**Oil adsorber cartridge for a helium compressor**

**Who needs it, and why**
- Users of cryocoolers. Oil that passes the compressor's separators freezes in the cold head and stops it.
- This cartridge is the last filter. Service staff exchange it whole and never open it.

**Targets**
- Flow: 5 g/s of helium at 21 bar and 15 to 40 °C, losing at most 0.5 bar when new.
- Life: at least 10,000 hours in use, standing upright.
- Pressure: 25 bar design, with no lasting deformation at the 36 bar proof test.
- Delivered charged with helium at 16 bar, which it holds for a year in store.
- Connected and disconnected while charged, letting in no air.
- Shipped lying on its side: it must not roll, and must filter as well afterwards.
- Shell at 5 to 70 °C.
- Room, with covers on: 470 mm high, 145 mm wide, 195 mm front to back.
- Mass: at most 9 kg.

**Must fit**
- Half-inch self-sealing hose couplings, 1-20 UNEF, both at the top. The outlet, a male half, faces forwards. The inlet, a half with a swivelling nut, faces backwards.
- Coupling axes: 47.5 mm either side of the vertical plane through the foot screw, the inlet 1.5 mm lower. Their joint faces are 149.5 mm apart, front to back.
- One M6 screw, put in from the front through a chassis lug, 395.5 mm below the outlet's axis. The lug's rear face is 17 mm behind the outlet's joint face. The fixing bears 150 N front to back.

**Business**
- 1,000 a year, at a middle price: it is a consumable, but a leak costs the user a cryocooler.
- Maker: a machining and fabrication shop. Tooling must pay back within a year, and qualified pressure welders are scarce.

## Design

**What the numbers ask**

Helium at 21 bar and 40 °C weighs about 3.2 kg/m³, so 5 g/s is 1.55 litres a second. That is modest for a vessel of this size. Pressure is the harder load: 25 bar on a 118 mm circle pushes each end with 2.5 MPa × 10,900 mm² = 27 kN. The foot screw and couplings fix the length, so the adsorbent gets whatever room is left between them.

**A round vessel that doesn't roll**

A plain square tube would lie still, but its flat walls bend. With 116 mm sides and 5 mm walls, 25 bar gives 6 × (2.5 × 116² / 12) / 5² = about 670 MPa. A plain round tube bears the pressure easily, but rolls and needs added seats for the rating plate and foot fixing.

I put the round tube inside a ribbed square 130 mm wide. The tube is 126 mm outside and 116 mm inside. Nine 3 mm ribs on each side and hollow corners make up the square with about half the metal of a solid filling. Hoop stress is 2.5 × 121 / (2 × 5) = 30 MPa, and 38 MPa where the end seats thin the wall to 4 mm. Welded 6061 is allowed about 41 MPa.

The shape suits an aluminium 6061 extrusion, whose die replaces milling all those gaps. The rating plate's rivets end in the hollow corners, clear of the pressure wall.

**Which way the gas goes**

Both hoses connect at the top, so one stream must travel the length of the vessel. If oily gas entered the filter from above, drops caught early would drain on into the adsorbent. Instead, a 12.7 mm tube takes the gas to a 26 mm deep sump at the foot. It turns there, drops oil, and rises through 30 mm of glass wool, where mist gathers into drops that fall back.

Activated charcoal then takes up the vapour. The bed is 258 mm long and holds 2.7 litres. Reckoned without the granules, gas crosses its 10,400 mm² at 0.15 m/s and stays about 1.7 seconds. Two 5 mm wool felts catch charcoal dust before the gas gathers in the head. All pads are 118 mm across in the 116 mm bore, so gas can't slip round them.

**Charcoal settles**

Loose charcoal in a cartridge lying down leaves a channel along the top. A fixed plate can't follow it, so a spring in the sump presses the whole stack against the rim of the head. With 4 mm wire, a 46 mm mean diameter and 2.5 active coils, its rate is 9.2 N/mm. Compressed by 16 mm, it gives 147 N, against about 15 N of media weight. It pushes the same way as the gas, and the upper plate stays put as the bed settles. The force falls as the bed settles, and is gone after 16 mm.

**Closing the ends for good**

A bolted end with an O-ring would need a flange for 27 kN, only to allow an opening that nobody wants. Permanent joints are smaller and tighter.

The head, milled from 6061 plate, has a spigot 14 mm long. Head, body and inner tube are vacuum brazed in one run and then aged. The end load puts about 27,000 / (π × 118 × 14) = 5 MPa on the lap.

Only the bottom closure is welded, which spares the welders. It is 18 mm thick, and as a simply supported disc sees 1.24 × 2.5 × 59² / 18² = 33 MPa. An 8 mm bevel gives a weld throat of 5.7 mm, loaded to 13 MPa. Filling from the foot keeps this heat away from the wool felts.

**Couplings with little room**

The outlet's joint face stands only 16 mm beyond the shell. A complete catalogue coupling on an adapter would stand out further, so I make short ones whose retainers, and part of whose springs, sit inside the head. The bodies screw into 7/8-20 UNEF ports and seal on O-rings squeezed by 25%.

In the outlet, a spring holds a brass poppet on a cone. In the inlet, a sleeve closes against the head of a fixed stem. Both have bonded nitrile seals, with metal cones behind them to limit the squeeze. Each spring gives 48 N shut and 96 N after the 6 mm stroke. At 16 bar, the charge adds about 1.6 × 125 = 200 N on the outlet's throat.

When the halves meet, the sleeve's rubber face, 0.3 mm proud, touches before the stem reaches the poppet. The joint is therefore closed to air before the valves open. A gasket, squeezed by 24%, seals the finished joint.

The narrowest passage is in the spring retainers, about 42 mm² clear of the spring. Gas passes it at 37 m/s, a velocity head of about 0.02 bar.

**How the rest is made**

At this volume, the coupling bodies are turned from leaded hexagon bar and zinc plated. The union nut is unleaded C45, because its rim is swaged in behind a collar and must not crack. Valves and retainers are turned brass, and the stem is stainless 304. The two perforated plates are one punched stainless part. Felts are cut with a steel-rule die, and the seals need only small compression moulds. The foot tab is laser-cut steel, bent once, and the springs are coiled from stainless wire.

Charcoal, glass wool pad, O-rings, screws, rivets and the clinch nut are bought.

**Order of assembly**

1. Braze head, tube and body; age them and leak test the empty shell.
2. With the head down, put in the upper plate and felts. Cap the tube, pour the charcoal and vibrate it down.
3. Add glass wool and lower plate, uncap the tube and stand the spring on the plate.
4. Press the closure home and weld it.
5. Paint the outside with the ports plugged, then pump the shell dry at 100 °C.
6. Screw in the finished couplings at 60 N m with thread locker.
7. Proof test, leak test, purge and charge.
8. Fit cap, plug, tab and rating plate.

**Check against the brief**

- **Flow and pressure loss:** the narrowest passage's velocity head is 0.02 bar of the 0.5 allowed, but the loss through all passages and the media is to be tested.
- **10,000 hours:** to be tested.
- **25 bar:** met by calculation in the closure and the joints; the drilled head is to be tested. The wall's 38 MPa leaves little below the allowed 41 MPa, which a seat wall of 3.7 mm would reach. The extrusion and seat tolerances must be shown to keep it thicker.
- **36 bar proof:** met by calculation for the tube's hoop stress and the closure: the thinnest wall reaches 55 MPa and the closure 48 MPa, against a yield of roughly 100 MPa for welded 6061. The drilled head, and the wall's bending beside the welded closure, are to be tested. A plain 4 mm wall held rigid there would reach about 1.54 × 55 + 27 = 112 MPa, so the ribs' help must be worked out first, and the wall thickened if that isn't enough.
- **Charge held for a year:** to be tested.
- **No air on connection:** missed by a trace, as at least 40 mm³ is shut in between stem and poppet; the buyer has yet to say how much is allowed. If that is too much, the joint must be flushed with helium as it is closed. The sealing is to be tested. The first seal is narrow: its flat face overlaps the mating edge by only about 0.35 mm.
- **Safe disconnection while charged:** missed. Only thread locker keeps the hose nut from unscrewing the outlet's body.
- **Lying down:** it rests on flat sides, met. Filtering afterwards is to be tested.
- **5 to 70 °C:** the 16 bar charge rises to about 19 bar at 70 °C, within the design pressure. The seals are to be tested at both ends.
- **Room:** met, at 421 × 130 × 172.5 mm with covers on.
- **Mass:** met, at 7.8 kg.
- **Couplings and foot screw:** positions met, with axes 47.5 mm off centre, the inlet 1.5 mm lower, joint faces 149.5 mm apart, and the screw 395.5 mm down and 17 mm back. Whether the valves mate with the user's hose halves must be checked on those halves.
- **150 N at the foot:** met. The tab sees about 150 × 15 / (109 × 1.5² / 6) = 55 MPa, and S235 yields at 235 MPa.
- **Price and tooling payback:** not costed. The shop-made couplings are the main risk.

What makes disconnection unsafe lies at the outlet. Its hexagon stands only 2.5 mm out of the head's notch, which is little for a spanner to hold while the hose is undone. Thread locker therefore has to keep the body from turning. If it fails, the hose nut can unscrew the body and the charge can throw it out, so before release the body also needs a mechanical lock, shown to hold against a stuck hose nut. The model doesn't have this lock.

Three things have to be worked out for it. The first is the torque of a stuck nut. The second is a form that fits the hexagon at whatever angle it stops when tightened. The third is a fixing strong enough: a single stop against one flat has a lever of at most 8 mm, so even 60 N m would load it with 60 / 0.008 = 7,500 N. A closed ring would share that load, but the hexagon's corners come within 0.5 mm of the side on which the cartridge may lie.

design.py (build123d, millimetres) builds the pieces and their assembly, and ends with product, the parts list, where each made piece names the folder of its shop programs. Its other words: bodies: what moves as one, the first standing still; joins: how the copies of a body hold; joints: a tree, each at 0 in the pose drawn; stops: copies that meet at the end of a range; springs: their two ends; order: each copy with the way it comes from, and how far; show: about six seconds of the product at work; set: formed after fitting; comes_out: pulls right out; part_of: the larger machine; yearly: how many are made in a year; spec: the ratings, loads, sizes and flows of such a product; fills: oil, gas, sand, potting or vacuum in a vessel, not drawn.

FILE: design.py
"""Oil adsorber cartridge for a helium compressor: 3.7 litres, filled to 16 bar, rated 25 bar."""
from math import hypot, radians, tan

from build123d import *


# Shell. Its pieces lie along z, from the head's face to the foot; the nameplate faces -x.
WIDTH, HEAD_T, BODY_L = 130, 36, 360
HALF, FOOT = WIDTH / 2, HEAD_T + BODY_L
RIBS, RIB_PITCH, RIB_T, RIB_R, GAP_DEPTH = 9, 10, 3, 0.5, 12
SHELL_D, CORNER_R, CORNER_AT, CORNER_BOSS_D, CORNER_HOLE_D = 126, 12, 51.5, 22, 14
BORE, SEAT_D, ENTRY = 116, 118, 0.5  # as extruded, as machined, and the chamfer that leads each end in
SPIGOT_D, SPIGOT_BORE, SPIGOT_H = 117.9, 110, 14  # a brazed lap of over three walls, whose rim backs the upper plate
SEAT_DEPTH = SPIGOT_H + 1.5  # with room for the ring of filler wire
CLOSURE_D, CLOSURE_T, WELD_BEVEL = 117.8, 18, 8  # the weld is twice as deep as the wall is thick
BOSS_D, BOSS_H, BOSS_LEAD = 41, 4, 2  # centres the bed spring
HEAD_R, HEAD_EDGE_R = 10, 2
RING_OD, RING_ID, RING_DEPTH, RING_R, RING_EDGE_R, SPOT_D, SPOT_DEPTH = 92, 69, 3, 1.5, 1, 30, 0.2
PORT_Y, INLET_Z, OUTLET_Z = 47.5, 17, 15.5
INLET_X, INLET_NOTCH, OUTLET_X, OUTLET_NOTCH = 51.5, 48, 61.5, 38
LEDGE_Z, LEDGE_R = 34, 6.5  # a ledge in the inlet notch covers the pressure wall, and clears a socket 42 across
RELIEF_L, RELIEF_W, RELIEF_R = 10, 30, 5.5  # spanner room in the body, behind the inlet
PORT_DEPTH, PORT_THREAD_L, PORT_DRILL, PORT_SEAL_D, PORT_SEAL_DEPTH = 20, 17, 21, 26.5, 1.5
PASSAGE_D, PASSAGE_PAST, RISER_D, PLENUM_Z, POCKET_D, POCKET_Z = 12, 7, 11.5, 40, 72, 18

# Filter stack, from the head down
PLATE_D, PLATE_T, PLATE_HOLE_D, PLATE_PITCH, PLATE_RIM, PLATE_TUBE_D = 114, 2, 5, 8, 3, 14
PAD_D, PAD_HOLE_D, FELT_T, FELTS, WOOL_T = 118, 12, 5, 2, 30  # all pads are oversize, to seal at bore and tube
TUBE_D, TUBE_WALL, TUBE_L, SOCKET_D, SOCKET_L = 12.7, 1.2, 340, 12.8, 14
SUMP_H = 26
BED_SPRING = {"wire": 4, "outer": 50, "active_coils": 2.5, "free_length": 42, "fitted_length": SUMP_H}
SOCKET_Z = PLENUM_Z - SOCKET_L
UPPER_PLATE_Z = HEAD_T + SPIGOT_H
BED_Z = UPPER_PLATE_Z + PLATE_T + FELTS * FELT_T
SUMP_Z = FOOT - CLOSURE_T - SUMP_H
WOOL_Z = SUMP_Z - PLATE_T - WOOL_T

# Mounting tab and nameplate
TAB_W, TAB_T, TAB_R, TAB_LIP, TAB_X = 120, 1.5, 1.5, 8, 64
EAR_BASE, EAR_TIP, EAR_L, EAR_SCREW_Z = 58, 20, 25, 15
TAB_LEG, TAB_SCREW_X, TAB_SCREW_Y, TAB_HOLE_D, CLINCH_D = 45, 32, 20, 5.5, 8.7
TAB_THREAD, TAB_THREAD_L, TAB_DRILL, TAB_DRILL_L = 5, 10, 4.2, 12.5
TAB_SCREWS = [(-TAB_SCREW_X, y) for y in (-TAB_SCREW_Y, TAB_SCREW_Y)]
SCREW_D, SCREW_L, SCREW_HEAD_D, SCREW_HEAD_H, SCREW_SLOT = 6, 10, 12, 3.6, 1.6  # ISO 1580
NAME_W, NAME_T, NAME_Z, NAME_HOLE_D = 110, 1, 148, 2.8
RIVET_D, RIVET_HOLE_D, RIVET_HEAD_D, RIVET_HEAD_H, RIVET_CORE_D, RIVET_BULB_D = 2.4, 2.5, 5, 0.8, 1.5, 3.4
RIVETS = [(u, v) for u in (-CORNER_AT, CORNER_AT) for v in (-CORNER_AT, CORNER_AT)]

# Self-sealing couplings, 1/2 inch. Their pieces lie along z, outward from the seat on the head.
THREAD_D, STUD_D, PITCH = 25.4, 22.225, 1.27  # 1-20 UNEF at the mating half, 7/8-20 UNEF in the head
HEX_AF, HEX_T, HEX_TURNED_D, LEAD_IN, BREAK = 30, 6, 34, 0.9, 0.3
STUD_L, UNDERCUT_W, NECK_D, UNDERCUT_D, RECESS_D = 14, 2.5, 20.4, 23.6, 25.8
RETAINER_D, RETAINER_T, GUIDE_D, TIGHT = 18, 4, 4, 0.02  # a light press fit, which the thin stud bears
SKIRT_BORE, SKIRT_Z = 14.5, 0.4 - PORT_DEPTH  # the port's floor traps the retainer by this skirt
FLOW_HOLES, FLOW_HOLE_D, FLOW_CIRCLE_D = 6, 3.5, 10
CHAMBER_D, THROAT_D, THROAT_L, PLAY = 17, 12.6, 2, 0.1
O_RINGS = {"Port": (22.5, 2), "Sleeve": (14.1, 1.6)}  # bore and cord
GROOVE_W, GROOVE_DEPTH, GROOVE_LAND = 2, 1.25, 1
GASKET_OD, GASKET_ID, GASKET_T, GASKET_SEAT_D, GASKET_DEPTH = 21.6, 18.6, 2.5, 21.2, 1.9
SEAT_ANGLE, SEAL_T, SQUEEZE = 30, 1.5, 0.3  # each valve squeezes its bonded seal, then stops on a metal cone
STROKE, TRAVEL = 6, 6.5  # when coupled, and to the stop
VALVE_SPRING = {"wire": 1.8, "outer": 15, "active_coils": 5, "free_length": 28, "fitted_length": 22}
MALE_TIP, POPPET_D, POPPET_PILOT_D, POPPET_PILOT_L, SHANK_D = 19.5, 14.8, 11, 1.5, 5.5
POPPET_SEAL_OD, POPPET_SEAL_ID, POPPET_SEAL_R = 13.8, 10, 0.6
POPPET_NOSE_D = 11  # leaves the squeezed seal room to bulge into the throat
FEMALE_TIP, COLLAR_D, COLLAR_Z, SPRING_BORE = 17, 23, 10, 16
SLEEVE_D, SLEEVE_BORE, SLEEVE_SEAT_D, PISTON_L = 16.2, 10, 10.5, 10
SLEEVE_SEAL_OD, SLEEVE_SEAL_ID = 14.6, 11.4  # its face reaches from under the stem's head to beyond the mate's throat
SLEEVE_SEAL_BEVEL = 0.5  # ends below the sleeve's rim, so that the mating face can't pinch the rubber
VALVE_FACE_D, STEM_PROUD = 12, 1  # the stem's face, which meets the poppet
FLARE_D, FLARE_H, FLARE_BORE = 5.4, 0.8, 2.5
NUT_Z, NUT_HEX_Z, NUT_TIP, NUT_D, NUT_RIM_D, NUT_TAPER_Z = 7, 19, 28.5, 29.5, 27.8, 14
SWAGE_RIDGES, RIDGE_W, RIDGE_H = 8, 1.2, 0.2
NUT_LIP_D, NUT_POCKET_D, PLUG_BORE = 21.2, 23.6, 18
CAP_D, CAP_Z, CAP_TOP, PLUG_D, PLUG_Z, PLUG_TOP, KNURL_EDGE = 28.5, 7, 22, 26.5, 30, 37.5, 0.8
SEAT_SLOPE = 1 / tan(radians(SEAT_ANGLE))
RETAINER_Z = RETAINER_T - STUD_L
VALVE_Z = RETAINER_Z + VALVE_SPRING["fitted_length"]
THROAT_Z = MALE_TIP - GASKET_DEPTH
SEAT_Z = THROAT_Z - THROAT_L
SLEEVE_TIP = FEMALE_TIP + GASKET_DEPTH + STROKE
STEM_TIP, POPPET_TIP = SLEEVE_TIP + STEM_PROUD, THROAT_Z - STEM_PROUD
PLUG_FLOOR = STEM_TIP + 1
POPPET_SEAL_Z = SEAT_Z - SEAL_T
SLEEVE_SEAL_Z = SLEEVE_TIP + SQUEEZE - SEAL_T
STEM_RIM_Z = SLEEVE_SEAL_Z + SEAT_SLOPE * (VALVE_FACE_D - SLEEVE_SEAT_D) / 2
GROOVE_Z = VALVE_Z + GROOVE_LAND


def cone(d, z, to_d, way=-1):
    """The ends of a cone, as (diameter, z); it runs 'way' along z for each millimetre of radius."""
    return [(d, z), (to_d, z + way * abs(to_d - d) / 2)]


# Turned contours, as (diameter, z)
STUD = [*cone(STUD_D - 2 * LEAD_IN, -STUD_L, STUD_D, 1), (STUD_D, -UNDERCUT_W), (NECK_D, -UNDERCUT_W), (NECK_D, 0)]
RETAINER_SEAT = [*cone(RETAINER_D + 2 * BREAK, -STUD_L, RETAINER_D, 1), (RETAINER_D, RETAINER_Z)]
MALE_NOSE = [*cone(THREAD_D - 2 * LEAD_IN, MALE_TIP, THREAD_D), (THREAD_D, HEX_T + UNDERCUT_W),
             (UNDERCUT_D, HEX_T + UNDERCUT_W), (UNDERCUT_D, HEX_T)]
MALE_BORE = [*RETAINER_SEAT, (CHAMBER_D, RETAINER_Z), *cone(THROAT_D, SEAT_Z, CHAMBER_D, -SEAT_SLOPE)[::-1]]
GASKET_SEAT = [(GASKET_SEAT_D, MALE_TIP), (GASKET_SEAT_D, THROAT_Z), *cone(THROAT_D + BREAK, THROAT_Z, THROAT_D)]
FEMALE_NOSE = [*cone(COLLAR_D - BREAK, FEMALE_TIP, COLLAR_D), (COLLAR_D, COLLAR_Z), (NECK_D, COLLAR_Z), (NECK_D, HEX_T)]
FEMALE_BORE = [(CHAMBER_D + 2 * BREAK, FEMALE_TIP), (CHAMBER_D, FEMALE_TIP - LEAD_IN), (CHAMBER_D, VALVE_Z - TRAVEL),
               (SPRING_BORE, VALVE_Z - TRAVEL)]
POPPET_TAIL = [*cone(GUIDE_D - PLAY - 2 * BREAK, -STUD_L, GUIDE_D - PLAY, 1), (GUIDE_D - PLAY, RETAINER_Z + TRAVEL),
               (SHANK_D, RETAINER_Z + TRAVEL), *cone(POPPET_PILOT_D, VALVE_Z - POPPET_PILOT_L, SHANK_D)[::-1],
               (POPPET_PILOT_D, VALVE_Z), (POPPET_D, VALVE_Z)]
POPPET_NOSE = [*cone(POPPET_NOSE_D - 2 * BREAK, POPPET_TIP, POPPET_NOSE_D), (POPPET_NOSE_D, POPPET_SEAL_Z),
               *cone(THROAT_D + 2 * SEAL_T / SEAT_SLOPE, POPPET_SEAL_Z, POPPET_D, -SEAT_SLOPE)]
SLEEVE_OUTSIDE = [*cone(SLEEVE_D - 2 * BREAK, SLEEVE_TIP, SLEEVE_D), (SLEEVE_D, VALVE_Z + PISTON_L),
                  (CHAMBER_D - PLAY, VALVE_Z + PISTON_L), (CHAMBER_D - PLAY, VALVE_Z)]
SLEEVE_INSIDE = [(SLEEVE_SEAL_OD, SLEEVE_TIP), (SLEEVE_SEAL_OD, SLEEVE_SEAL_Z),
                 *cone(SLEEVE_SEAT_D, SLEEVE_SEAL_Z, SLEEVE_BORE, -SEAT_SLOPE), (SLEEVE_BORE, VALVE_Z)]
STEM = [(GUIDE_D - PLAY, RETAINER_Z), (SHANK_D, RETAINER_Z), *cone(VALVE_FACE_D, STEM_RIM_Z, SHANK_D, -SEAT_SLOPE)[::-1],
        *cone(VALVE_FACE_D - 2 * BREAK, STEM_TIP, VALVE_FACE_D)[::-1]]
FLARE = [(FLARE_D, -STUD_L - FLARE_H), (FLARE_D, -STUD_L), (GUIDE_D - PLAY, -STUD_L)]
RETAINER = [(RETAINER_D - BREAK, RETAINER_Z), (RETAINER_D + TIGHT, RETAINER_Z - 2 * BREAK),
            (RETAINER_D + TIGHT, SKIRT_Z)]
PLUG_SHANK = [*cone(THREAD_D - 2 * LEAD_IN, FEMALE_TIP, THREAD_D, 1), (THREAD_D, PLUG_Z - UNDERCUT_W),
              (UNDERCUT_D, PLUG_Z - UNDERCUT_W), (UNDERCUT_D, PLUG_Z), (THREAD_D, PLUG_Z), (THREAD_D, PLUG_Z + KNURL_EDGE)]
HEX_CHAMFER = (HEX_TURNED_D - HEX_AF) / 2 * tan(radians(30))
UP, DOWN = (Align.CENTER, Align.CENTER, Align.MIN), (Align.CENTER, Align.CENTER, Align.MAX)


def half_section(contour):
    """The face between a turned contour and its axis."""
    points = [(0, contour[0][1]), *contour, (0, contour[-1][1])]
    return Face(Wire.make_polygon([(d / 2, 0, z) for d, z in points]))


def ring(od, bore, length, z=0):
    with BuildPart() as part:
        with BuildSketch(Plane.XY.offset(z)):
            Circle(od / 2)
            Circle(bore / 2, mode=Mode.SUBTRACT)
        extrude(amount=length)
    return part.part


def hexagon(bottom, top):
    """Spanner flats, their corners turned off and chamfered on top."""
    with BuildPart() as part:
        with BuildSketch(Plane.XY.offset(bottom)):
            RegularPolygon(HEX_AF / 2, 6, major_radius=False)
        extrude(amount=top - bottom)
        revolve(half_section([(HEX_TURNED_D, bottom), (HEX_TURNED_D, top - HEX_CHAMFER), (HEX_AF - BREAK, top)]), mode=Mode.INTERSECT)
    return part.part


def body_section():
    """A round pressure tube inside a ribbed square with hollow corners."""
    with BuildSketch() as gaps:
        with PolarLocations(HALF, 4), GridLocations(0, RIB_PITCH, 1, RIBS + 1):
            Rectangle(2 * GAP_DEPTH, RIB_PITCH - RIB_T)
        Circle(SHELL_D / 2, mode=Mode.SUBTRACT)
        with GridLocations(2 * CORNER_AT, 2 * CORNER_AT, 2, 2):
            Circle(CORNER_BOSS_D / 2, mode=Mode.SUBTRACT)
    with BuildSketch() as profile:
        RectangleRounded(WIDTH, WIDTH, CORNER_R)
        add(gaps.sketch, mode=Mode.SUBTRACT)
        fillet([v for v in profile.vertices() if min(abs(v.X), abs(v.Y)) > RIB_R and min(abs(v.X), abs(v.Y)) < CORNER_AT], RIB_R)
        Circle(BORE / 2, mode=Mode.SUBTRACT)
        with GridLocations(2 * CORNER_AT, 2 * CORNER_AT, 2, 2):
            Circle(CORNER_HOLE_D / 2, mode=Mode.SUBTRACT)
    return profile.face()


def make_body():
    with BuildPart() as part:
        extrude(Pos(0, 0, HEAD_T) * body_section(), BODY_L, dir=(0, 0, 1))
        for z, depth in (HEAD_T, SEAT_DEPTH), (FOOT - CLOSURE_T, CLOSURE_T):  # seats of head and closure
            with Locations((0, 0, z)):
                Cylinder(SEAT_D / 2, depth, align=UP, mode=Mode.SUBTRACT)
        revolve(half_section(cone(SEAT_D + 2 * ENTRY, FOOT, SEAT_D)), mode=Mode.SUBTRACT)
        with BuildSketch(Plane.XY.offset(HEAD_T)), Locations((HALF, -HALF)):
            RectangleRounded(2 * (HALF - INLET_X), 2 * RELIEF_W, RELIEF_R)
        extrude(amount=RELIEF_L, mode=Mode.SUBTRACT)
        with BuildSketch(Plane.YZ.offset(-HALF)):  # rivet holes end in the hollow corners, clear of the pressure wall
            with Locations((0, NAME_Z)), Locations(*RIVETS):
                Circle(RIVET_HOLE_D / 2)
        extrude(amount=HALF - CORNER_AT, mode=Mode.SUBTRACT)
    return part.part


INLET = Plane((INLET_X, -PORT_Y, INLET_Z), x_dir=(0, 0, 1), z_dir=(1, 0, 0))
OUTLET = Plane((-OUTLET_X, PORT_Y, OUTLET_Z), x_dir=(0, 0, 1), z_dir=(-1, 0, 0))


def make_head():
    with BuildPart() as groove:
        add(ring(RING_OD, RING_ID, RING_DEPTH))
        fillet(groove.edges().group_by(Axis.Z)[-1], RING_R)
    with BuildPart() as part:
        with BuildSketch():
            RectangleRounded(WIDTH, WIDTH, HEAD_R)
        extrude(amount=HEAD_T)
        fillet(part.edges().group_by(Axis.Z)[0], HEAD_EDGE_R)
        add(groove.part, mode=Mode.SUBTRACT)
        fillet(part.edges(Select.LAST).group_by(Axis.Z)[0], RING_EDGE_R)
        Cylinder(SPOT_D / 2, SPOT_DEPTH, align=UP, mode=Mode.SUBTRACT)
        with Locations((0, 0, HEAD_T)):
            Cylinder(SPIGOT_D / 2, SPIGOT_H, align=UP)
        chamfer(part.edges().sort_by(Axis.Z)[-1], ENTRY)
        for d, z in (SPIGOT_BORE, PLENUM_Z), (POCKET_D, POCKET_Z):  # the room in which the clean gas gathers
            with Locations((0, 0, z)):
                Cylinder(d / 2, HEAD_T, align=UP, mode=Mode.SUBTRACT)
        with BuildSketch(INLET), Locations((-INLET_Z, HALF - PORT_Y)):
            RectangleRounded(2 * LEDGE_Z, 2 * INLET_NOTCH, LEDGE_R)
        extrude(amount=HALF, mode=Mode.SUBTRACT)
        for port, notch in (INLET, RELIEF_W), (OUTLET, OUTLET_NOTCH):
            with BuildSketch(port):
                with Locations((0, HALF - PORT_Y)):
                    Rectangle(WIDTH, 2 * notch)
            extrude(amount=HALF, mode=Mode.SUBTRACT)
            with Locations(port):
                CounterBoreHole(STUD_D / 2, PORT_SEAL_D / 2, PORT_SEAL_DEPTH, PORT_THREAD_L)
                Hole(PORT_DRILL / 2, PORT_DEPTH)
                Hole(PASSAGE_D / 2, abs(port.origin.X) + PASSAGE_PAST)
            with Locations((0, port.origin.Y, port.origin.Z)):
                Cylinder(RISER_D / 2, HEAD_T, align=UP, mode=Mode.SUBTRACT)
        with Locations((0, -PORT_Y, SOCKET_Z)):
            Cylinder(SOCKET_D / 2, HEAD_T, align=UP, mode=Mode.SUBTRACT)
    return part.part


def make_bottom_closure():
    with BuildPart() as part:
        Cylinder(CLOSURE_D / 2, CLOSURE_T, align=UP)
        chamfer(part.edges().sort_by(Axis.Z)[-1], WELD_BEVEL)
        with Locations((0, 0, -BOSS_H)):
            Cylinder(BOSS_D / 2, BOSS_H, align=UP)
        chamfer(part.edges().sort_by(Axis.Z)[0], BOSS_LEAD)
        with Locations((0, 0, CLOSURE_T)), Locations(*TAB_SCREWS):
            Hole(TAB_THREAD / 2, TAB_THREAD_L)
            Hole(TAB_DRILL / 2, TAB_DRILL_L)
    return part.part


def make_inlet_tube():
    return ring(TUBE_D, TUBE_D - 2 * TUBE_WALL, TUBE_L)


def layer(d, hole, thickness):
    """A disc of the filter stack, pierced for the inlet tube."""
    with BuildPart() as part:
        with BuildSketch():
            Circle(d / 2)
            with Locations((0, -PORT_Y)):
                Circle(hole / 2, mode=Mode.SUBTRACT)
        extrude(amount=thickness)
    return part.part


def perforations():
    across = int(PLATE_D // PLATE_PITCH)
    grid = [(p.position.X, p.position.Y) for p in GridLocations(PLATE_PITCH, PLATE_PITCH, across, across).local_locations]
    margin = PLATE_HOLE_D / 2 + PLATE_RIM
    return [(x, y) for x, y in grid if hypot(x, y) <= PLATE_D / 2 - margin and hypot(x, y + PORT_Y) >= PLATE_TUBE_D / 2 + margin]


def make_perforated_plate():
    with BuildPart() as part:
        add(layer(PLATE_D, PLATE_TUBE_D, PLATE_T))
        with Locations(*perforations()):
            Hole(PLATE_HOLE_D / 2)
    return part.part


def make_dust_pad():
    return layer(PAD_D, PAD_HOLE_D, FELT_T)


def make_coalescing_pad():  # glass wool needled to a felt, which bears the bed spring
    return layer(PAD_D, PAD_HOLE_D, WOOL_T)


def make_charcoal_bed():  # loose granules, which the gas passes
    return layer(BORE, TUBE_D, WOOL_Z - BED_Z)


def coil(spring):
    return ring(spring["outer"], spring["outer"] - 2 * spring["wire"], spring["fitted_length"])


def make_bed_spring():  # holds the sump open, and follows the charcoal as it settles
    return coil(BED_SPRING)


def make_valve_spring():
    return coil(VALVE_SPRING)


def make_male_body():
    with BuildPart() as part:
        revolve(half_section(STUD + MALE_NOSE[::-1]))
        add(hexagon(0, HEX_T))
        revolve(half_section(MALE_BORE + GASKET_SEAT[::-1]), mode=Mode.SUBTRACT)
    return part.part


def make_female_body():
    with BuildPart() as part:
        revolve(half_section(STUD + FEMALE_NOSE[::-1]))
        add(hexagon(0, HEX_T))
        revolve(half_section([*RETAINER_SEAT, (SPRING_BORE, RETAINER_Z), *FEMALE_BORE[::-1]]), mode=Mode.SUBTRACT)
    return part.part


def make_poppet():
    with BuildPart() as part:
        revolve(half_section(POPPET_TAIL + POPPET_NOSE[::-1]))
        add(ring(POPPET_D, POPPET_SEAL_ID, SEAL_T, POPPET_SEAL_Z), mode=Mode.SUBTRACT)
    return part.part


def make_poppet_seal():  # vulcanised into the poppet's groove
    with BuildPart() as part:
        add(ring(POPPET_SEAL_OD, POPPET_SEAL_ID, SEAL_T, POPPET_SEAL_Z))
        fillet(part.edges().group_by(Axis.Z)[-1].sort_by(SortBy.RADIUS)[-1], POPPET_SEAL_R)
    return part.part


def make_valve_sleeve():
    with BuildPart() as part:
        revolve(half_section(SLEEVE_OUTSIDE))
        revolve(half_section(SLEEVE_INSIDE), mode=Mode.SUBTRACT)
        add(ring(CHAMBER_D, CHAMBER_D - 2 * GROOVE_DEPTH, GROOVE_W, GROOVE_Z), mode=Mode.SUBTRACT)
    return part.part


def make_sleeve_seal():  # vulcanised into the sleeve's tip; it seals on the mating half before either valve opens
    with BuildPart() as part:
        with Locations((0, 0, SLEEVE_SEAL_Z)):
            Cylinder(SLEEVE_SEAL_OD / 2, SEAL_T, align=UP)
            Cone(SLEEVE_SEAT_D / 2, SLEEVE_SEAL_ID / 2, SEAL_T, align=UP, mode=Mode.SUBTRACT)
        chamfer(part.edges().group_by(Axis.Z)[-1].sort_by(SortBy.RADIUS)[-1], SLEEVE_SEAL_BEVEL)
    return part.part


def make_valve_stem(tail=FLARE):
    with BuildPart() as part:  # its hollow tail is flared over the retainer
        revolve(half_section([*tail, *STEM]))
        with Locations((0, 0, -STUD_L)):
            Cylinder(FLARE_BORE / 2, STUD_L, align=DOWN, mode=Mode.SUBTRACT)
    return part.part


def make_retainer():
    with BuildPart() as part:
        revolve(half_section(RETAINER))
        with Locations((0, 0, SKIRT_Z)):
            Cylinder(SKIRT_BORE / 2, -STUD_L - SKIRT_Z, align=UP, mode=Mode.SUBTRACT)
        with Locations((0, 0, RETAINER_Z)):
            Hole(GUIDE_D / 2)
            with PolarLocations(FLOW_CIRCLE_D / 2, FLOW_HOLES):
                Hole(FLOW_HOLE_D / 2)
    return part.part


def make_gasket():  # oversize, so that it stays in its seat
    return ring(GASKET_OD, GASKET_ID, GASKET_T)


def make_union_nut():
    middle = (NUT_HEX_Z + NUT_TIP) / 2
    outside = [(NUT_RIM_D, NUT_Z), (NUT_RIM_D, COLLAR_Z), (NUT_D, NUT_TAPER_Z), (NUT_D, NUT_HEX_Z)]
    inside = [(NUT_LIP_D, NUT_Z), (NUT_LIP_D, COLLAR_Z), (NUT_POCKET_D, COLLAR_Z), (RECESS_D, NUT_TAPER_Z),
              (RECESS_D, FEMALE_TIP), (THREAD_D, FEMALE_TIP), *cone(RECESS_D, NUT_TIP, THREAD_D)[::-1]]
    with BuildPart() as part:  # its rim is swaged in behind the female body's collar
        add(hexagon(middle, NUT_TIP))
        mirror(about=Plane.XY.offset(middle))
        revolve(half_section(outside))
        with Locations((0, 0, NUT_Z)), PolarLocations(NUT_RIM_D / 2, SWAGE_RIDGES):  # left between the swaging jaws
            Box(2 * RIDGE_H, RIDGE_W, NUT_TAPER_Z - NUT_Z, align=UP)
        revolve(half_section(inside), mode=Mode.SUBTRACT)
    return part.part


def make_dust_cap():
    inside = [*cone(RECESS_D, CAP_Z, THREAD_D, 1), (THREAD_D, MALE_TIP - UNDERCUT_W),
              (RECESS_D, MALE_TIP - UNDERCUT_W), (RECESS_D, MALE_TIP)]
    with BuildPart() as part:  # the outside's diamond knurl is rolled on the lathe and drawn plain
        with Locations((0, 0, CAP_Z)):
            Cylinder(CAP_D / 2, CAP_TOP - CAP_Z, align=UP)
        chamfer(part.edges().sort_by(Axis.Z)[-1], KNURL_EDGE)
        chamfer(part.edges().sort_by(Axis.Z)[0], BREAK)
        revolve(half_section(inside), mode=Mode.SUBTRACT)
    return part.part


def make_dust_plug():
    with BuildPart() as part:  # the head's diamond knurl is rolled on the lathe and drawn plain
        with Locations((0, 0, PLUG_Z)):
            Cylinder(PLUG_D / 2, PLUG_TOP - PLUG_Z, align=UP)
        chamfer(part.edges().filter_by(GeomType.CIRCLE), KNURL_EDGE)
        revolve(half_section(PLUG_SHANK))
        with Locations((0, 0, FEMALE_TIP)):  # clears the sleeve, so that the valve stays shut
            Cylinder(PLUG_BORE / 2, PLUG_FLOOR - FEMALE_TIP, align=UP, mode=Mode.SUBTRACT)
    return part.part


EAR = [(TAB_W / 2, TAB_LIP), (EAR_BASE / 2, TAB_LIP), (EAR_TIP / 2, EAR_L)]
EAR += [(-y, z) for y, z in EAR[::-1]]


def make_mounting_tab():
    with BuildPart() as part:
        with BuildSketch(Plane.YZ.offset(-TAB_X)):
            Polygon((-TAB_W / 2, 0), (TAB_W / 2, 0), *EAR, align=None)
        extrude(amount=TAB_T)
        with Locations((-TAB_X, -TAB_W / 2)):  # the leg under the foot
            Box(TAB_LEG, TAB_W, TAB_T, align=Align.MIN)
        for inset, radius in (TAB_T, TAB_R), (0, TAB_R + TAB_T):
            fillet(part.edges().filter_by(Axis.Y).sort_by_distance((inset - TAB_X, 0, inset))[0], radius)
        with Locations(*TAB_SCREWS):
            Hole(TAB_HOLE_D / 2)
        with Locations(Plane.YZ.offset(-TAB_X)), Locations((0, EAR_SCREW_Z)):
            Hole(CLINCH_D / 2)
    return part.part


def make_nameplate():
    with BuildPart() as part:
        Box(NAME_W, NAME_W, NAME_T, align=UP)
        with Locations(*RIVETS):
            Hole(NAME_HOLE_D / 2)
    return part.part


def make_mounting_screw():
    with BuildPart() as part:
        revolve(half_section([(SCREW_D, -SCREW_L), (SCREW_D, 0), (SCREW_HEAD_D, 0), (SCREW_HEAD_D, SCREW_HEAD_H)]))
        fillet(part.edges().filter_by(GeomType.CIRCLE).sort_by(Axis.Z)[-1], SCREW_HEAD_H / 3)
        with Locations(Pos(0, 0, SCREW_HEAD_H - SCREW_SLOT)):
            Box(2 * SCREW_HEAD_D, SCREW_SLOT, SCREW_SLOT, align=UP, mode=Mode.SUBTRACT)
    return part.part


def make_tab_screw():  # ISO 4762 M5x10
    with BuildPart() as part:
        revolve(half_section([(3.8, -10), (5, -9.4), (5, 0), (8.5, 0), (8.5, 4.5), (7.7, 5)]))
        with BuildSketch(Plane.XY.offset(5)):
            RegularPolygon(2, 6, major_radius=False)
        extrude(amount=-2.75, mode=Mode.SUBTRACT)
    return part.part


def make_clinch_nut():  # M6
    with BuildPart() as part:
        revolve(half_section([(CLINCH_D, -0.9), (CLINCH_D, 0), (11, 0), (11, 4)]))
        Hole(SCREW_D / 2)
    return part.part


def make_o_ring(seat):
    bore, cord = O_RINGS[seat]
    return Torus((bore + cord) / 2, cord / 2)


def make_rivet():
    grip = NAME_T + HALF - CORNER_AT - CORNER_HOLE_D / 2
    with BuildPart() as part:  # a blind rivet, as set
        revolve(half_section([(RIVET_D, -grip - RIVET_D), (RIVET_BULB_D, -grip - BREAK), (RIVET_HOLE_D, -grip - PLAY), (RIVET_HOLE_D, 0),
                              (RIVET_HEAD_D, 0), (RIVET_HEAD_D, BREAK), (RIVET_BULB_D, RIVET_HEAD_H)]))
        Hole(RIVET_CORE_D / 2)
    return part.part


SHELL = Pos(0, 0, HALF) * Plane.YZ.location
AT_INLET, AT_OUTLET = SHELL * INLET.location, SHELL * OUTLET.location
AT_NAMEPLATE = Location((NAME_Z, -HALF, HALF), (90, 0, 0))
AT_EAR = Location((FOOT + EAR_SCREW_Z, -TAB_X, HALF), (90, 0, 0))
MALE_TURN, FEMALE_TURN, NUT_TURN, SLOT_TURN = -10, 35, 10, -35


def along(place, z):
    return place * Pos(0, 0, z)


def point(place, z, r=0):
    return list((place * Pos(r, 0, z)).position)


if __name__ == "__main__":
    plate, dust_pad, retainer, valve_spring = make_perforated_plate(), make_dust_pad(), make_retainer(), make_valve_spring()
    tab_screw, rivet, port_seal = make_tab_screw(), make_rivet(), make_o_ring("Port")
    assembly = Compound(children=[
        SHELL * make_body(),  # Body-1
        SHELL * make_head(),  # Head-1
        along(SHELL, FOOT - CLOSURE_T) * make_bottom_closure(),  # Bottom closure-1
        SHELL * Pos(0, -PORT_Y, SOCKET_Z) * make_inlet_tube(),  # Inlet tube-1
        along(SHELL, SUMP_Z) * make_bed_spring(),  # Bed spring-1
        *[along(SHELL, z) * plate for z in (UPPER_PLATE_Z, SUMP_Z - PLATE_T)],  # Perforated plate
        *[along(SHELL, UPPER_PLATE_Z + PLATE_T + i * FELT_T) * dust_pad for i in range(FELTS)],  # Dust pad
        along(SHELL, BED_Z) * make_charcoal_bed(),  # Charcoal bed-1
        along(SHELL, WOOL_Z) * make_coalescing_pad(),  # Coalescing pad-1
        AT_OUTLET * Rot(0, 0, MALE_TURN) * make_male_body(),  # Male body-1
        AT_OUTLET * make_poppet(),  # Poppet-1
        AT_OUTLET * make_poppet_seal(),  # Poppet seal-1
        along(AT_OUTLET, THROAT_Z) * make_gasket(),  # Gasket-1
        AT_OUTLET * make_dust_cap(),  # Dust cap-1
        AT_INLET * Rot(0, 0, FEMALE_TURN) * make_female_body(),  # Female body-1
        AT_INLET * make_valve_stem(),  # Valve stem-1
        AT_INLET * make_valve_sleeve(),  # Valve sleeve-1
        AT_INLET * make_sleeve_seal(),  # Sleeve seal-1
        along(AT_INLET, GROOVE_Z + GROOVE_W / 2) * make_o_ring("Sleeve"),  # Sleeve O-ring-1
        AT_INLET * Rot(0, 0, NUT_TURN) * make_union_nut(),  # Union nut-1
        AT_INLET * make_dust_plug(),  # Dust plug-1
        *[port * retainer for port in (AT_OUTLET, AT_INLET)],  # Retainer
        *[along(port, RETAINER_Z) * valve_spring for port in (AT_OUTLET, AT_INLET)],  # Valve spring
        *[along(port, -PORT_SEAL_DEPTH / 2) * port_seal for port in (AT_OUTLET, AT_INLET)],  # Port O-ring
        along(SHELL, FOOT) * make_mounting_tab(),  # Mounting tab-1
        *[SHELL * Pos(x, y, FOOT + TAB_T) * tab_screw for x, y in TAB_SCREWS],  # Tab screw
        along(AT_EAR, -TAB_T) * Rot(180, 0, 0) * make_clinch_nut(),  # Clinch nut-1
        AT_EAR * Rot(0, 0, SLOT_TURN) * make_mounting_screw(),  # Mounting screw-1
        AT_NAMEPLATE * make_nameplate(),  # Nameplate-1
        *[AT_NAMEPLATE * Pos(u, v, NAME_T) * rivet for u, v in RIVETS],  # Rivet
    ])


def made(folder, material, finish, **more):
    return {"folder": folder, "material": material, "finish": finish, **more}


def thread(male, d, start, end, place=Location(), pitch=PITCH):
    return {"male": male, "d": d, "pitch": pitch, "from": point(place, start), "to": point(place, end)}


def put(way, travel, *copies):
    return {"put": list(copies), "from": way, "travel": travel}


FRONT, BACK, FOOT_END = [0, -1, 0], [0, 1, 0], [1, 0, 0]
BLACK = "#232428 paint"  # on the shell's outside only, and powder on the tab
YELLOW_ZINC = "brass-coloured plating"  # zinc, passivated yellow
STUD_THREAD = thread(True, STUD_D, -STUD_L, -UNDERCUT_W)
UNSCREW = [0, 24 * 360]  # cap and plug are free after nine turns, and are then lifted clear

product = {
    "name": "Helium compressor oil adsorber",
    "yearly": 1000,
    "part_of": "helium compressor",
    "pieces": {
        "Body": made("body", "aluminium 6061-T6", BLACK),
        "Head": made("head", "aluminium 6061-T6", BLACK,
                     threads=[thread(False, STUD_D, -PORT_SEAL_DEPTH, -PORT_THREAD_L, port.location) for port in (INLET, OUTLET)]),
        "Bottom closure": made("bottom_closure", "aluminium 6061-T6", BLACK),
        "Inlet tube": made("inlet_tube", "aluminium 6063-T6", "aluminium"),
        "Perforated plate": made("perforated_plate", "stainless steel 304", "stainless steel"),
        "Dust pad": made("dust_pad", "felt", "white felt"),
        "Bed spring": made("bed_spring", "stainless steel 304", "stainless steel"),
        "Male body": made("male_body", "free-cutting steel 11SMnPb30", YELLOW_ZINC,
                          threads=[STUD_THREAD, thread(True, THREAD_D, MALE_TIP, HEX_T + UNDERCUT_W)]),
        "Female body": made("female_body", "free-cutting steel 11SMnPb30", YELLOW_ZINC, threads=[STUD_THREAD]),
        "Poppet": made("poppet", "brass C360", "brass"),
        "Valve sleeve": made("valve_sleeve", "brass C360", "brass"),
        "Poppet seal": made("poppet_seal", "rubber NBR", "black rubber"),
        "Sleeve seal": made("sleeve_seal", "rubber NBR", "black rubber"),
        "Valve stem": made("valve_stem", "stainless steel 304", "stainless steel", set=True),
        "Retainer": made("retainer", "brass C360", "brass"),
        "Valve spring": made("valve_spring", "stainless steel 304", "stainless steel"),
        "Gasket": made("gasket", "rubber CR", "black rubber"),
        # Cold-drawn C45+C, which bears 45 N m on the nut
        "Union nut": made("union_nut", "steel C45", "zinc steel", set=True, threads=[thread(False, THREAD_D, NUT_TIP, FEMALE_TIP)]),
        "Dust cap": made("dust_cap", "free-cutting steel 11SMnPb30", "zinc steel", threads=[thread(False, THREAD_D, CAP_Z, MALE_TIP - UNDERCUT_W)]),
        "Dust plug": made("dust_plug", "free-cutting steel 11SMnPb30", "zinc steel", threads=[thread(True, THREAD_D, FEMALE_TIP, PLUG_Z - UNDERCUT_W)]),
        "Mounting tab": made("mounting_tab", "mild steel S235", BLACK),
        "Nameplate": made("nameplate", "aluminium 5052-H32", "dark grey anodised aluminium"),
        "Charcoal bed": {"bought": "activated charcoal filter granules, 2.7 litres, dried", "material": "activated charcoal", "finish": "black", "grams": 1260},
        "Coalescing pad": {"bought": f"needled glass wool filter pad {PAD_D} x {WOOL_T}", "material": "glass wool felt", "finish": "white felt", "grams": 40},
        **{f"{seat} O-ring": {"bought": f"ORING {bore}x{cord}", "material": "rubber NBR"} for seat, (bore, cord) in O_RINGS.items()},
        "Tab screw": {"bought": "ISO4762 M5x10"},
        "Clinch nut": {"bought": "CLINCH M6"},
        "Mounting screw": {"bought": f"slotted pan head screw ISO 1580 M{SCREW_D}x{SCREW_L}", "material": "steel", "finish": YELLOW_ZINC, "grams": 5,
                           "threads": [thread(True, SCREW_D, 0, -SCREW_L, pitch=1)]},
        "Rivet": {"bought": "blind rivet ISO 15977 2.4 x 10", "material": "aluminium", "finish": "aluminium", "grams": 0.2, "set": True},
    },
    "bodies": {"shell": ["Body-1"], "cap": ["Dust cap-1"], "nut": ["Union nut-1"], "plug": ["Dust plug-1"], "screw": ["Mounting screw-1"],
               "poppet": ["Poppet-1", "Poppet seal-1"], "sleeve": ["Valve sleeve-1", "Sleeve seal-1", "Sleeve O-ring-1"]},
    "joins": [
        # One run in the vacuum furnace, head down: 4047 foil under the body's end, a ring of 4047 wire on spigot and socket.
        ["Head-1", "Body-1", "braze"],  # gas quenched, aged and helium tested while empty
        ["Inlet tube-1", "Head-1", "braze"],
        ["Bottom closure-1", "Body-1", "weld"],  # TIG with 4043 in three passes, argon purged, dressed flush
        ["Poppet seal-1", "Poppet-1", "overmould"],
        ["Sleeve seal-1", "Valve sleeve-1", "overmould"],
        ["Retainer-1", "Male body-1", "press"],
        ["Retainer-2", "Female body-1", "press"],
        ["Valve stem-1", "Retainer-2", "stake"],
        ["Clinch nut-1", "Mounting tab-1", "press"],  # self-clinching: the sheet flows into its undercut
        *[[f"Rivet-{i}", "Body-1", "stake"] for i in (1, 2, 3, 4)],  # pulled blind rivets, which swell in the hollow corners
    ],
    "joints": [
        {"name": "cap", "type": "screw", "on": "shell", "moves": "cap", "at": point(AT_OUTLET, MALE_TIP), "axis": FRONT,
         "pitch": PITCH, "range": UNSCREW, "comes_out": True},
        # The nut is captive by its swaged rim and also floats 1 mm along its axis
        {"name": "nut", "type": "hinge", "on": "shell", "moves": "nut", "at": point(AT_INLET, COLLAR_Z), "axis": BACK},
        {"name": "plug", "type": "screw", "on": "nut", "moves": "plug", "at": point(AT_INLET, NUT_TIP), "axis": BACK,
         "pitch": PITCH, "range": UNSCREW, "comes_out": True},
        {"name": "screw", "type": "screw", "on": "shell", "moves": "screw", "at": point(AT_EAR, 0), "axis": FRONT,
         "pitch": 1, "range": [0, SCREW_L * 360], "comes_out": True},
        {"name": "poppet", "type": "slide", "on": "shell", "moves": "poppet", "at": point(AT_OUTLET, SEAT_Z), "axis": BACK, "range": [0, TRAVEL]},
        {"name": "sleeve", "type": "slide", "on": "shell", "moves": "sleeve", "at": point(AT_INLET, VALVE_Z), "axis": FRONT, "range": [0, TRAVEL]},
    ],
    "stops": [
        {"joint": "cap", "at": 0, "between": ["Dust cap-1", "Male body-1"]},
        {"joint": "plug", "at": 0, "between": ["Dust plug-1", "Female body-1"]},
        {"joint": "screw", "at": 0, "between": ["Mounting screw-1", "Mounting tab-1"]},
        {"joint": "poppet", "at": 0, "between": ["Poppet-1", "Male body-1"]},
        {"joint": "poppet", "at": TRAVEL, "between": ["Poppet-1", "Retainer-1"]},
        {"joint": "sleeve", "at": 0, "between": ["Valve sleeve-1", "Valve stem-1"]},
        {"joint": "sleeve", "at": TRAVEL, "between": ["Valve sleeve-1", "Female body-1"]},
    ],
    "springs": [
        {"copy": "Bed spring-1", "from": ["shell", point(SHELL, SUMP_Z)], "to": ["shell", point(SHELL, SUMP_Z + SUMP_H)]},
        {"copy": "Valve spring-1", "from": ["shell", point(AT_OUTLET, RETAINER_Z)], "to": ["poppet", point(AT_OUTLET, VALVE_Z)]},
        {"copy": "Valve spring-2", "from": ["shell", point(AT_INLET, RETAINER_Z)], "to": ["sleeve", point(AT_INLET, VALVE_Z)]},
    ],
    "fills": [{"in": "Body-1", "of": "helium", "bar": 16}],  # about 8 g, in the open rooms and the pores of bed and pads
    "order": [
        {"put": ["Head-1"]},
        put(FOOT_END, 20, "Inlet tube-1"),
        *[put(FOOT_END, FOOT, copy) for copy in ("Body-1", "Perforated plate-1", "Dust pad-1", "Dust pad-2")],
        put(FOOT_END, FOOT, "Charcoal bed-1"),  # not slid in, but poured round the capped tube and vibrated down to a gauge
        *[put(FOOT_END, 80, copy) for copy in ("Coalescing pad-1", "Perforated plate-2", "Bed spring-1")],
        # The closure enters its seat before it meets the spring; a water-cooled ram holds it home while it is welded.
        put(FOOT_END, 80, "Bottom closure-1"),
        # The shell is painted with its ports plugged, then pumped dry through them for 24 hours at 100 C and filled with nitrogen.
        put(FRONT, 20, "Port O-ring-1"),  # each lies centred in its counterbore before the stud passes through it
        put(BACK, 20, "Port O-ring-2"),
        {"group": "outlet", "steps": [
            {"put": ["Male body-1"]},
            {"group": "poppet valve", "steps": [{"put": ["Poppet-1"]}, put(FRONT, 10, "Poppet seal-1")]},
            *[put(BACK, 40, copy) for copy in ("@poppet valve", "Valve spring-1", "Retainer-1")],
            put(FRONT, 10, "Gasket-1")]},
        put(FRONT, 30, "@outlet"),  # screwed in at 60 N m with high-strength thread locker, so that the hose nut can't undo it
        {"group": "inlet", "steps": [
            {"put": ["Female body-1"]},
            put(BACK, 20, "Union nut-1"),
            put(FRONT, 10, "Retainer-2"),
            put(BACK, 50, "Valve spring-2"),
            {"group": "sleeve valve", "steps": [{"put": ["Valve sleeve-1"]}, put(BACK, 10, "Sleeve seal-1"), put(FRONT, 10, "Sleeve O-ring-1")]},
            put(BACK, 30, "@sleeve valve"),
            put(BACK, 50, "Valve stem-1")]},
        put(BACK, 40, "@inlet"),  # screwed in and locked like the outlet
        # Through the couplings: proof test at 36 bar, leak test, three times pumped out and purged, then 16 bar of 99.999% helium.
        put(FRONT, 20, "Dust cap-1"),
        put(BACK, 20, "Dust plug-1"),
        {"group": "tab", "steps": [{"put": ["Mounting tab-1"]}, put(BACK, 10, "Clinch nut-1")]},
        put(FOOT_END, 20, "@tab"),
        put(FOOT_END, 20, "Tab screw-1", "Tab screw-2"),  # with thread-locking compound
        put(FRONT, 20, "Mounting screw-1", "Nameplate-1"),
        put(FRONT, 20, "Rivet-1", "Rivet-2", "Rivet-3", "Rivet-4"),
    ],
    "show": [
        {"move": {"cap": UNSCREW[1], "plug": UNSCREW[1]}, "seconds": 2},
        {"move": {"nut": 360 * STROKE / PITCH, "sleeve": STROKE, "poppet": STROKE}, "seconds": 1.5},
        {"move": {"nut": 0, "sleeve": 0, "poppet": 0}, "seconds": 1.5},
        {"move": {"cap": 0, "plug": 0}, "seconds": 1.5},
    ],
    "spec": {
        "size": [FOOT + EAR_L, INLET_X + PLUG_TOP + OUTLET_X + CAP_TOP, WIDTH],
        "grams": 7800, "bar": 25, "range_c": [5, 70], "meets": ["helium", "compressor oil"],
        "wetted": [*[f"{name}-1" for name in ("Body", "Head", "Bottom closure", "Inlet tube", "Bed spring", "Charcoal bed", "Coalescing pad",
                                              "Male body", "Female body", "Poppet", "Valve sleeve", "Valve stem", "Gasket",
                                              "Poppet seal", "Sleeve seal", "Sleeve O-ring")],
                   *[f"{name}-{i}" for name in ("Perforated plate", "Dust pad", "Retainer", "Valve spring", "Port O-ring")
                     for i in (1, 2)]],
        "mates": [["Male body-1", "1-20 UNEF", point(AT_OUTLET, MALE_TIP), FRONT],
                  ["Union nut-1", "1-20 UNEF", point(AT_INLET, NUT_TIP), BACK],
                  ["Clinch nut-1", "M6"]],
        "loads": [{"in": "Body-1", "bar": 25}, {"on": "Mounting tab-1", "newtons": 150, "way": BACK, "at": point(AT_EAR, 0)}],
        "flows": [{"of": "helium", "bar": 25, "in": point(AT_INLET, STEM_TIP + 0.5), "out": point(AT_OUTLET, THROAT_Z + 0.8),
                   "open": {"sleeve": STROKE, "poppet": STROKE}, "shut": {"sleeve": 0, "poppet": 0}, "bore": 6}],
    },
}
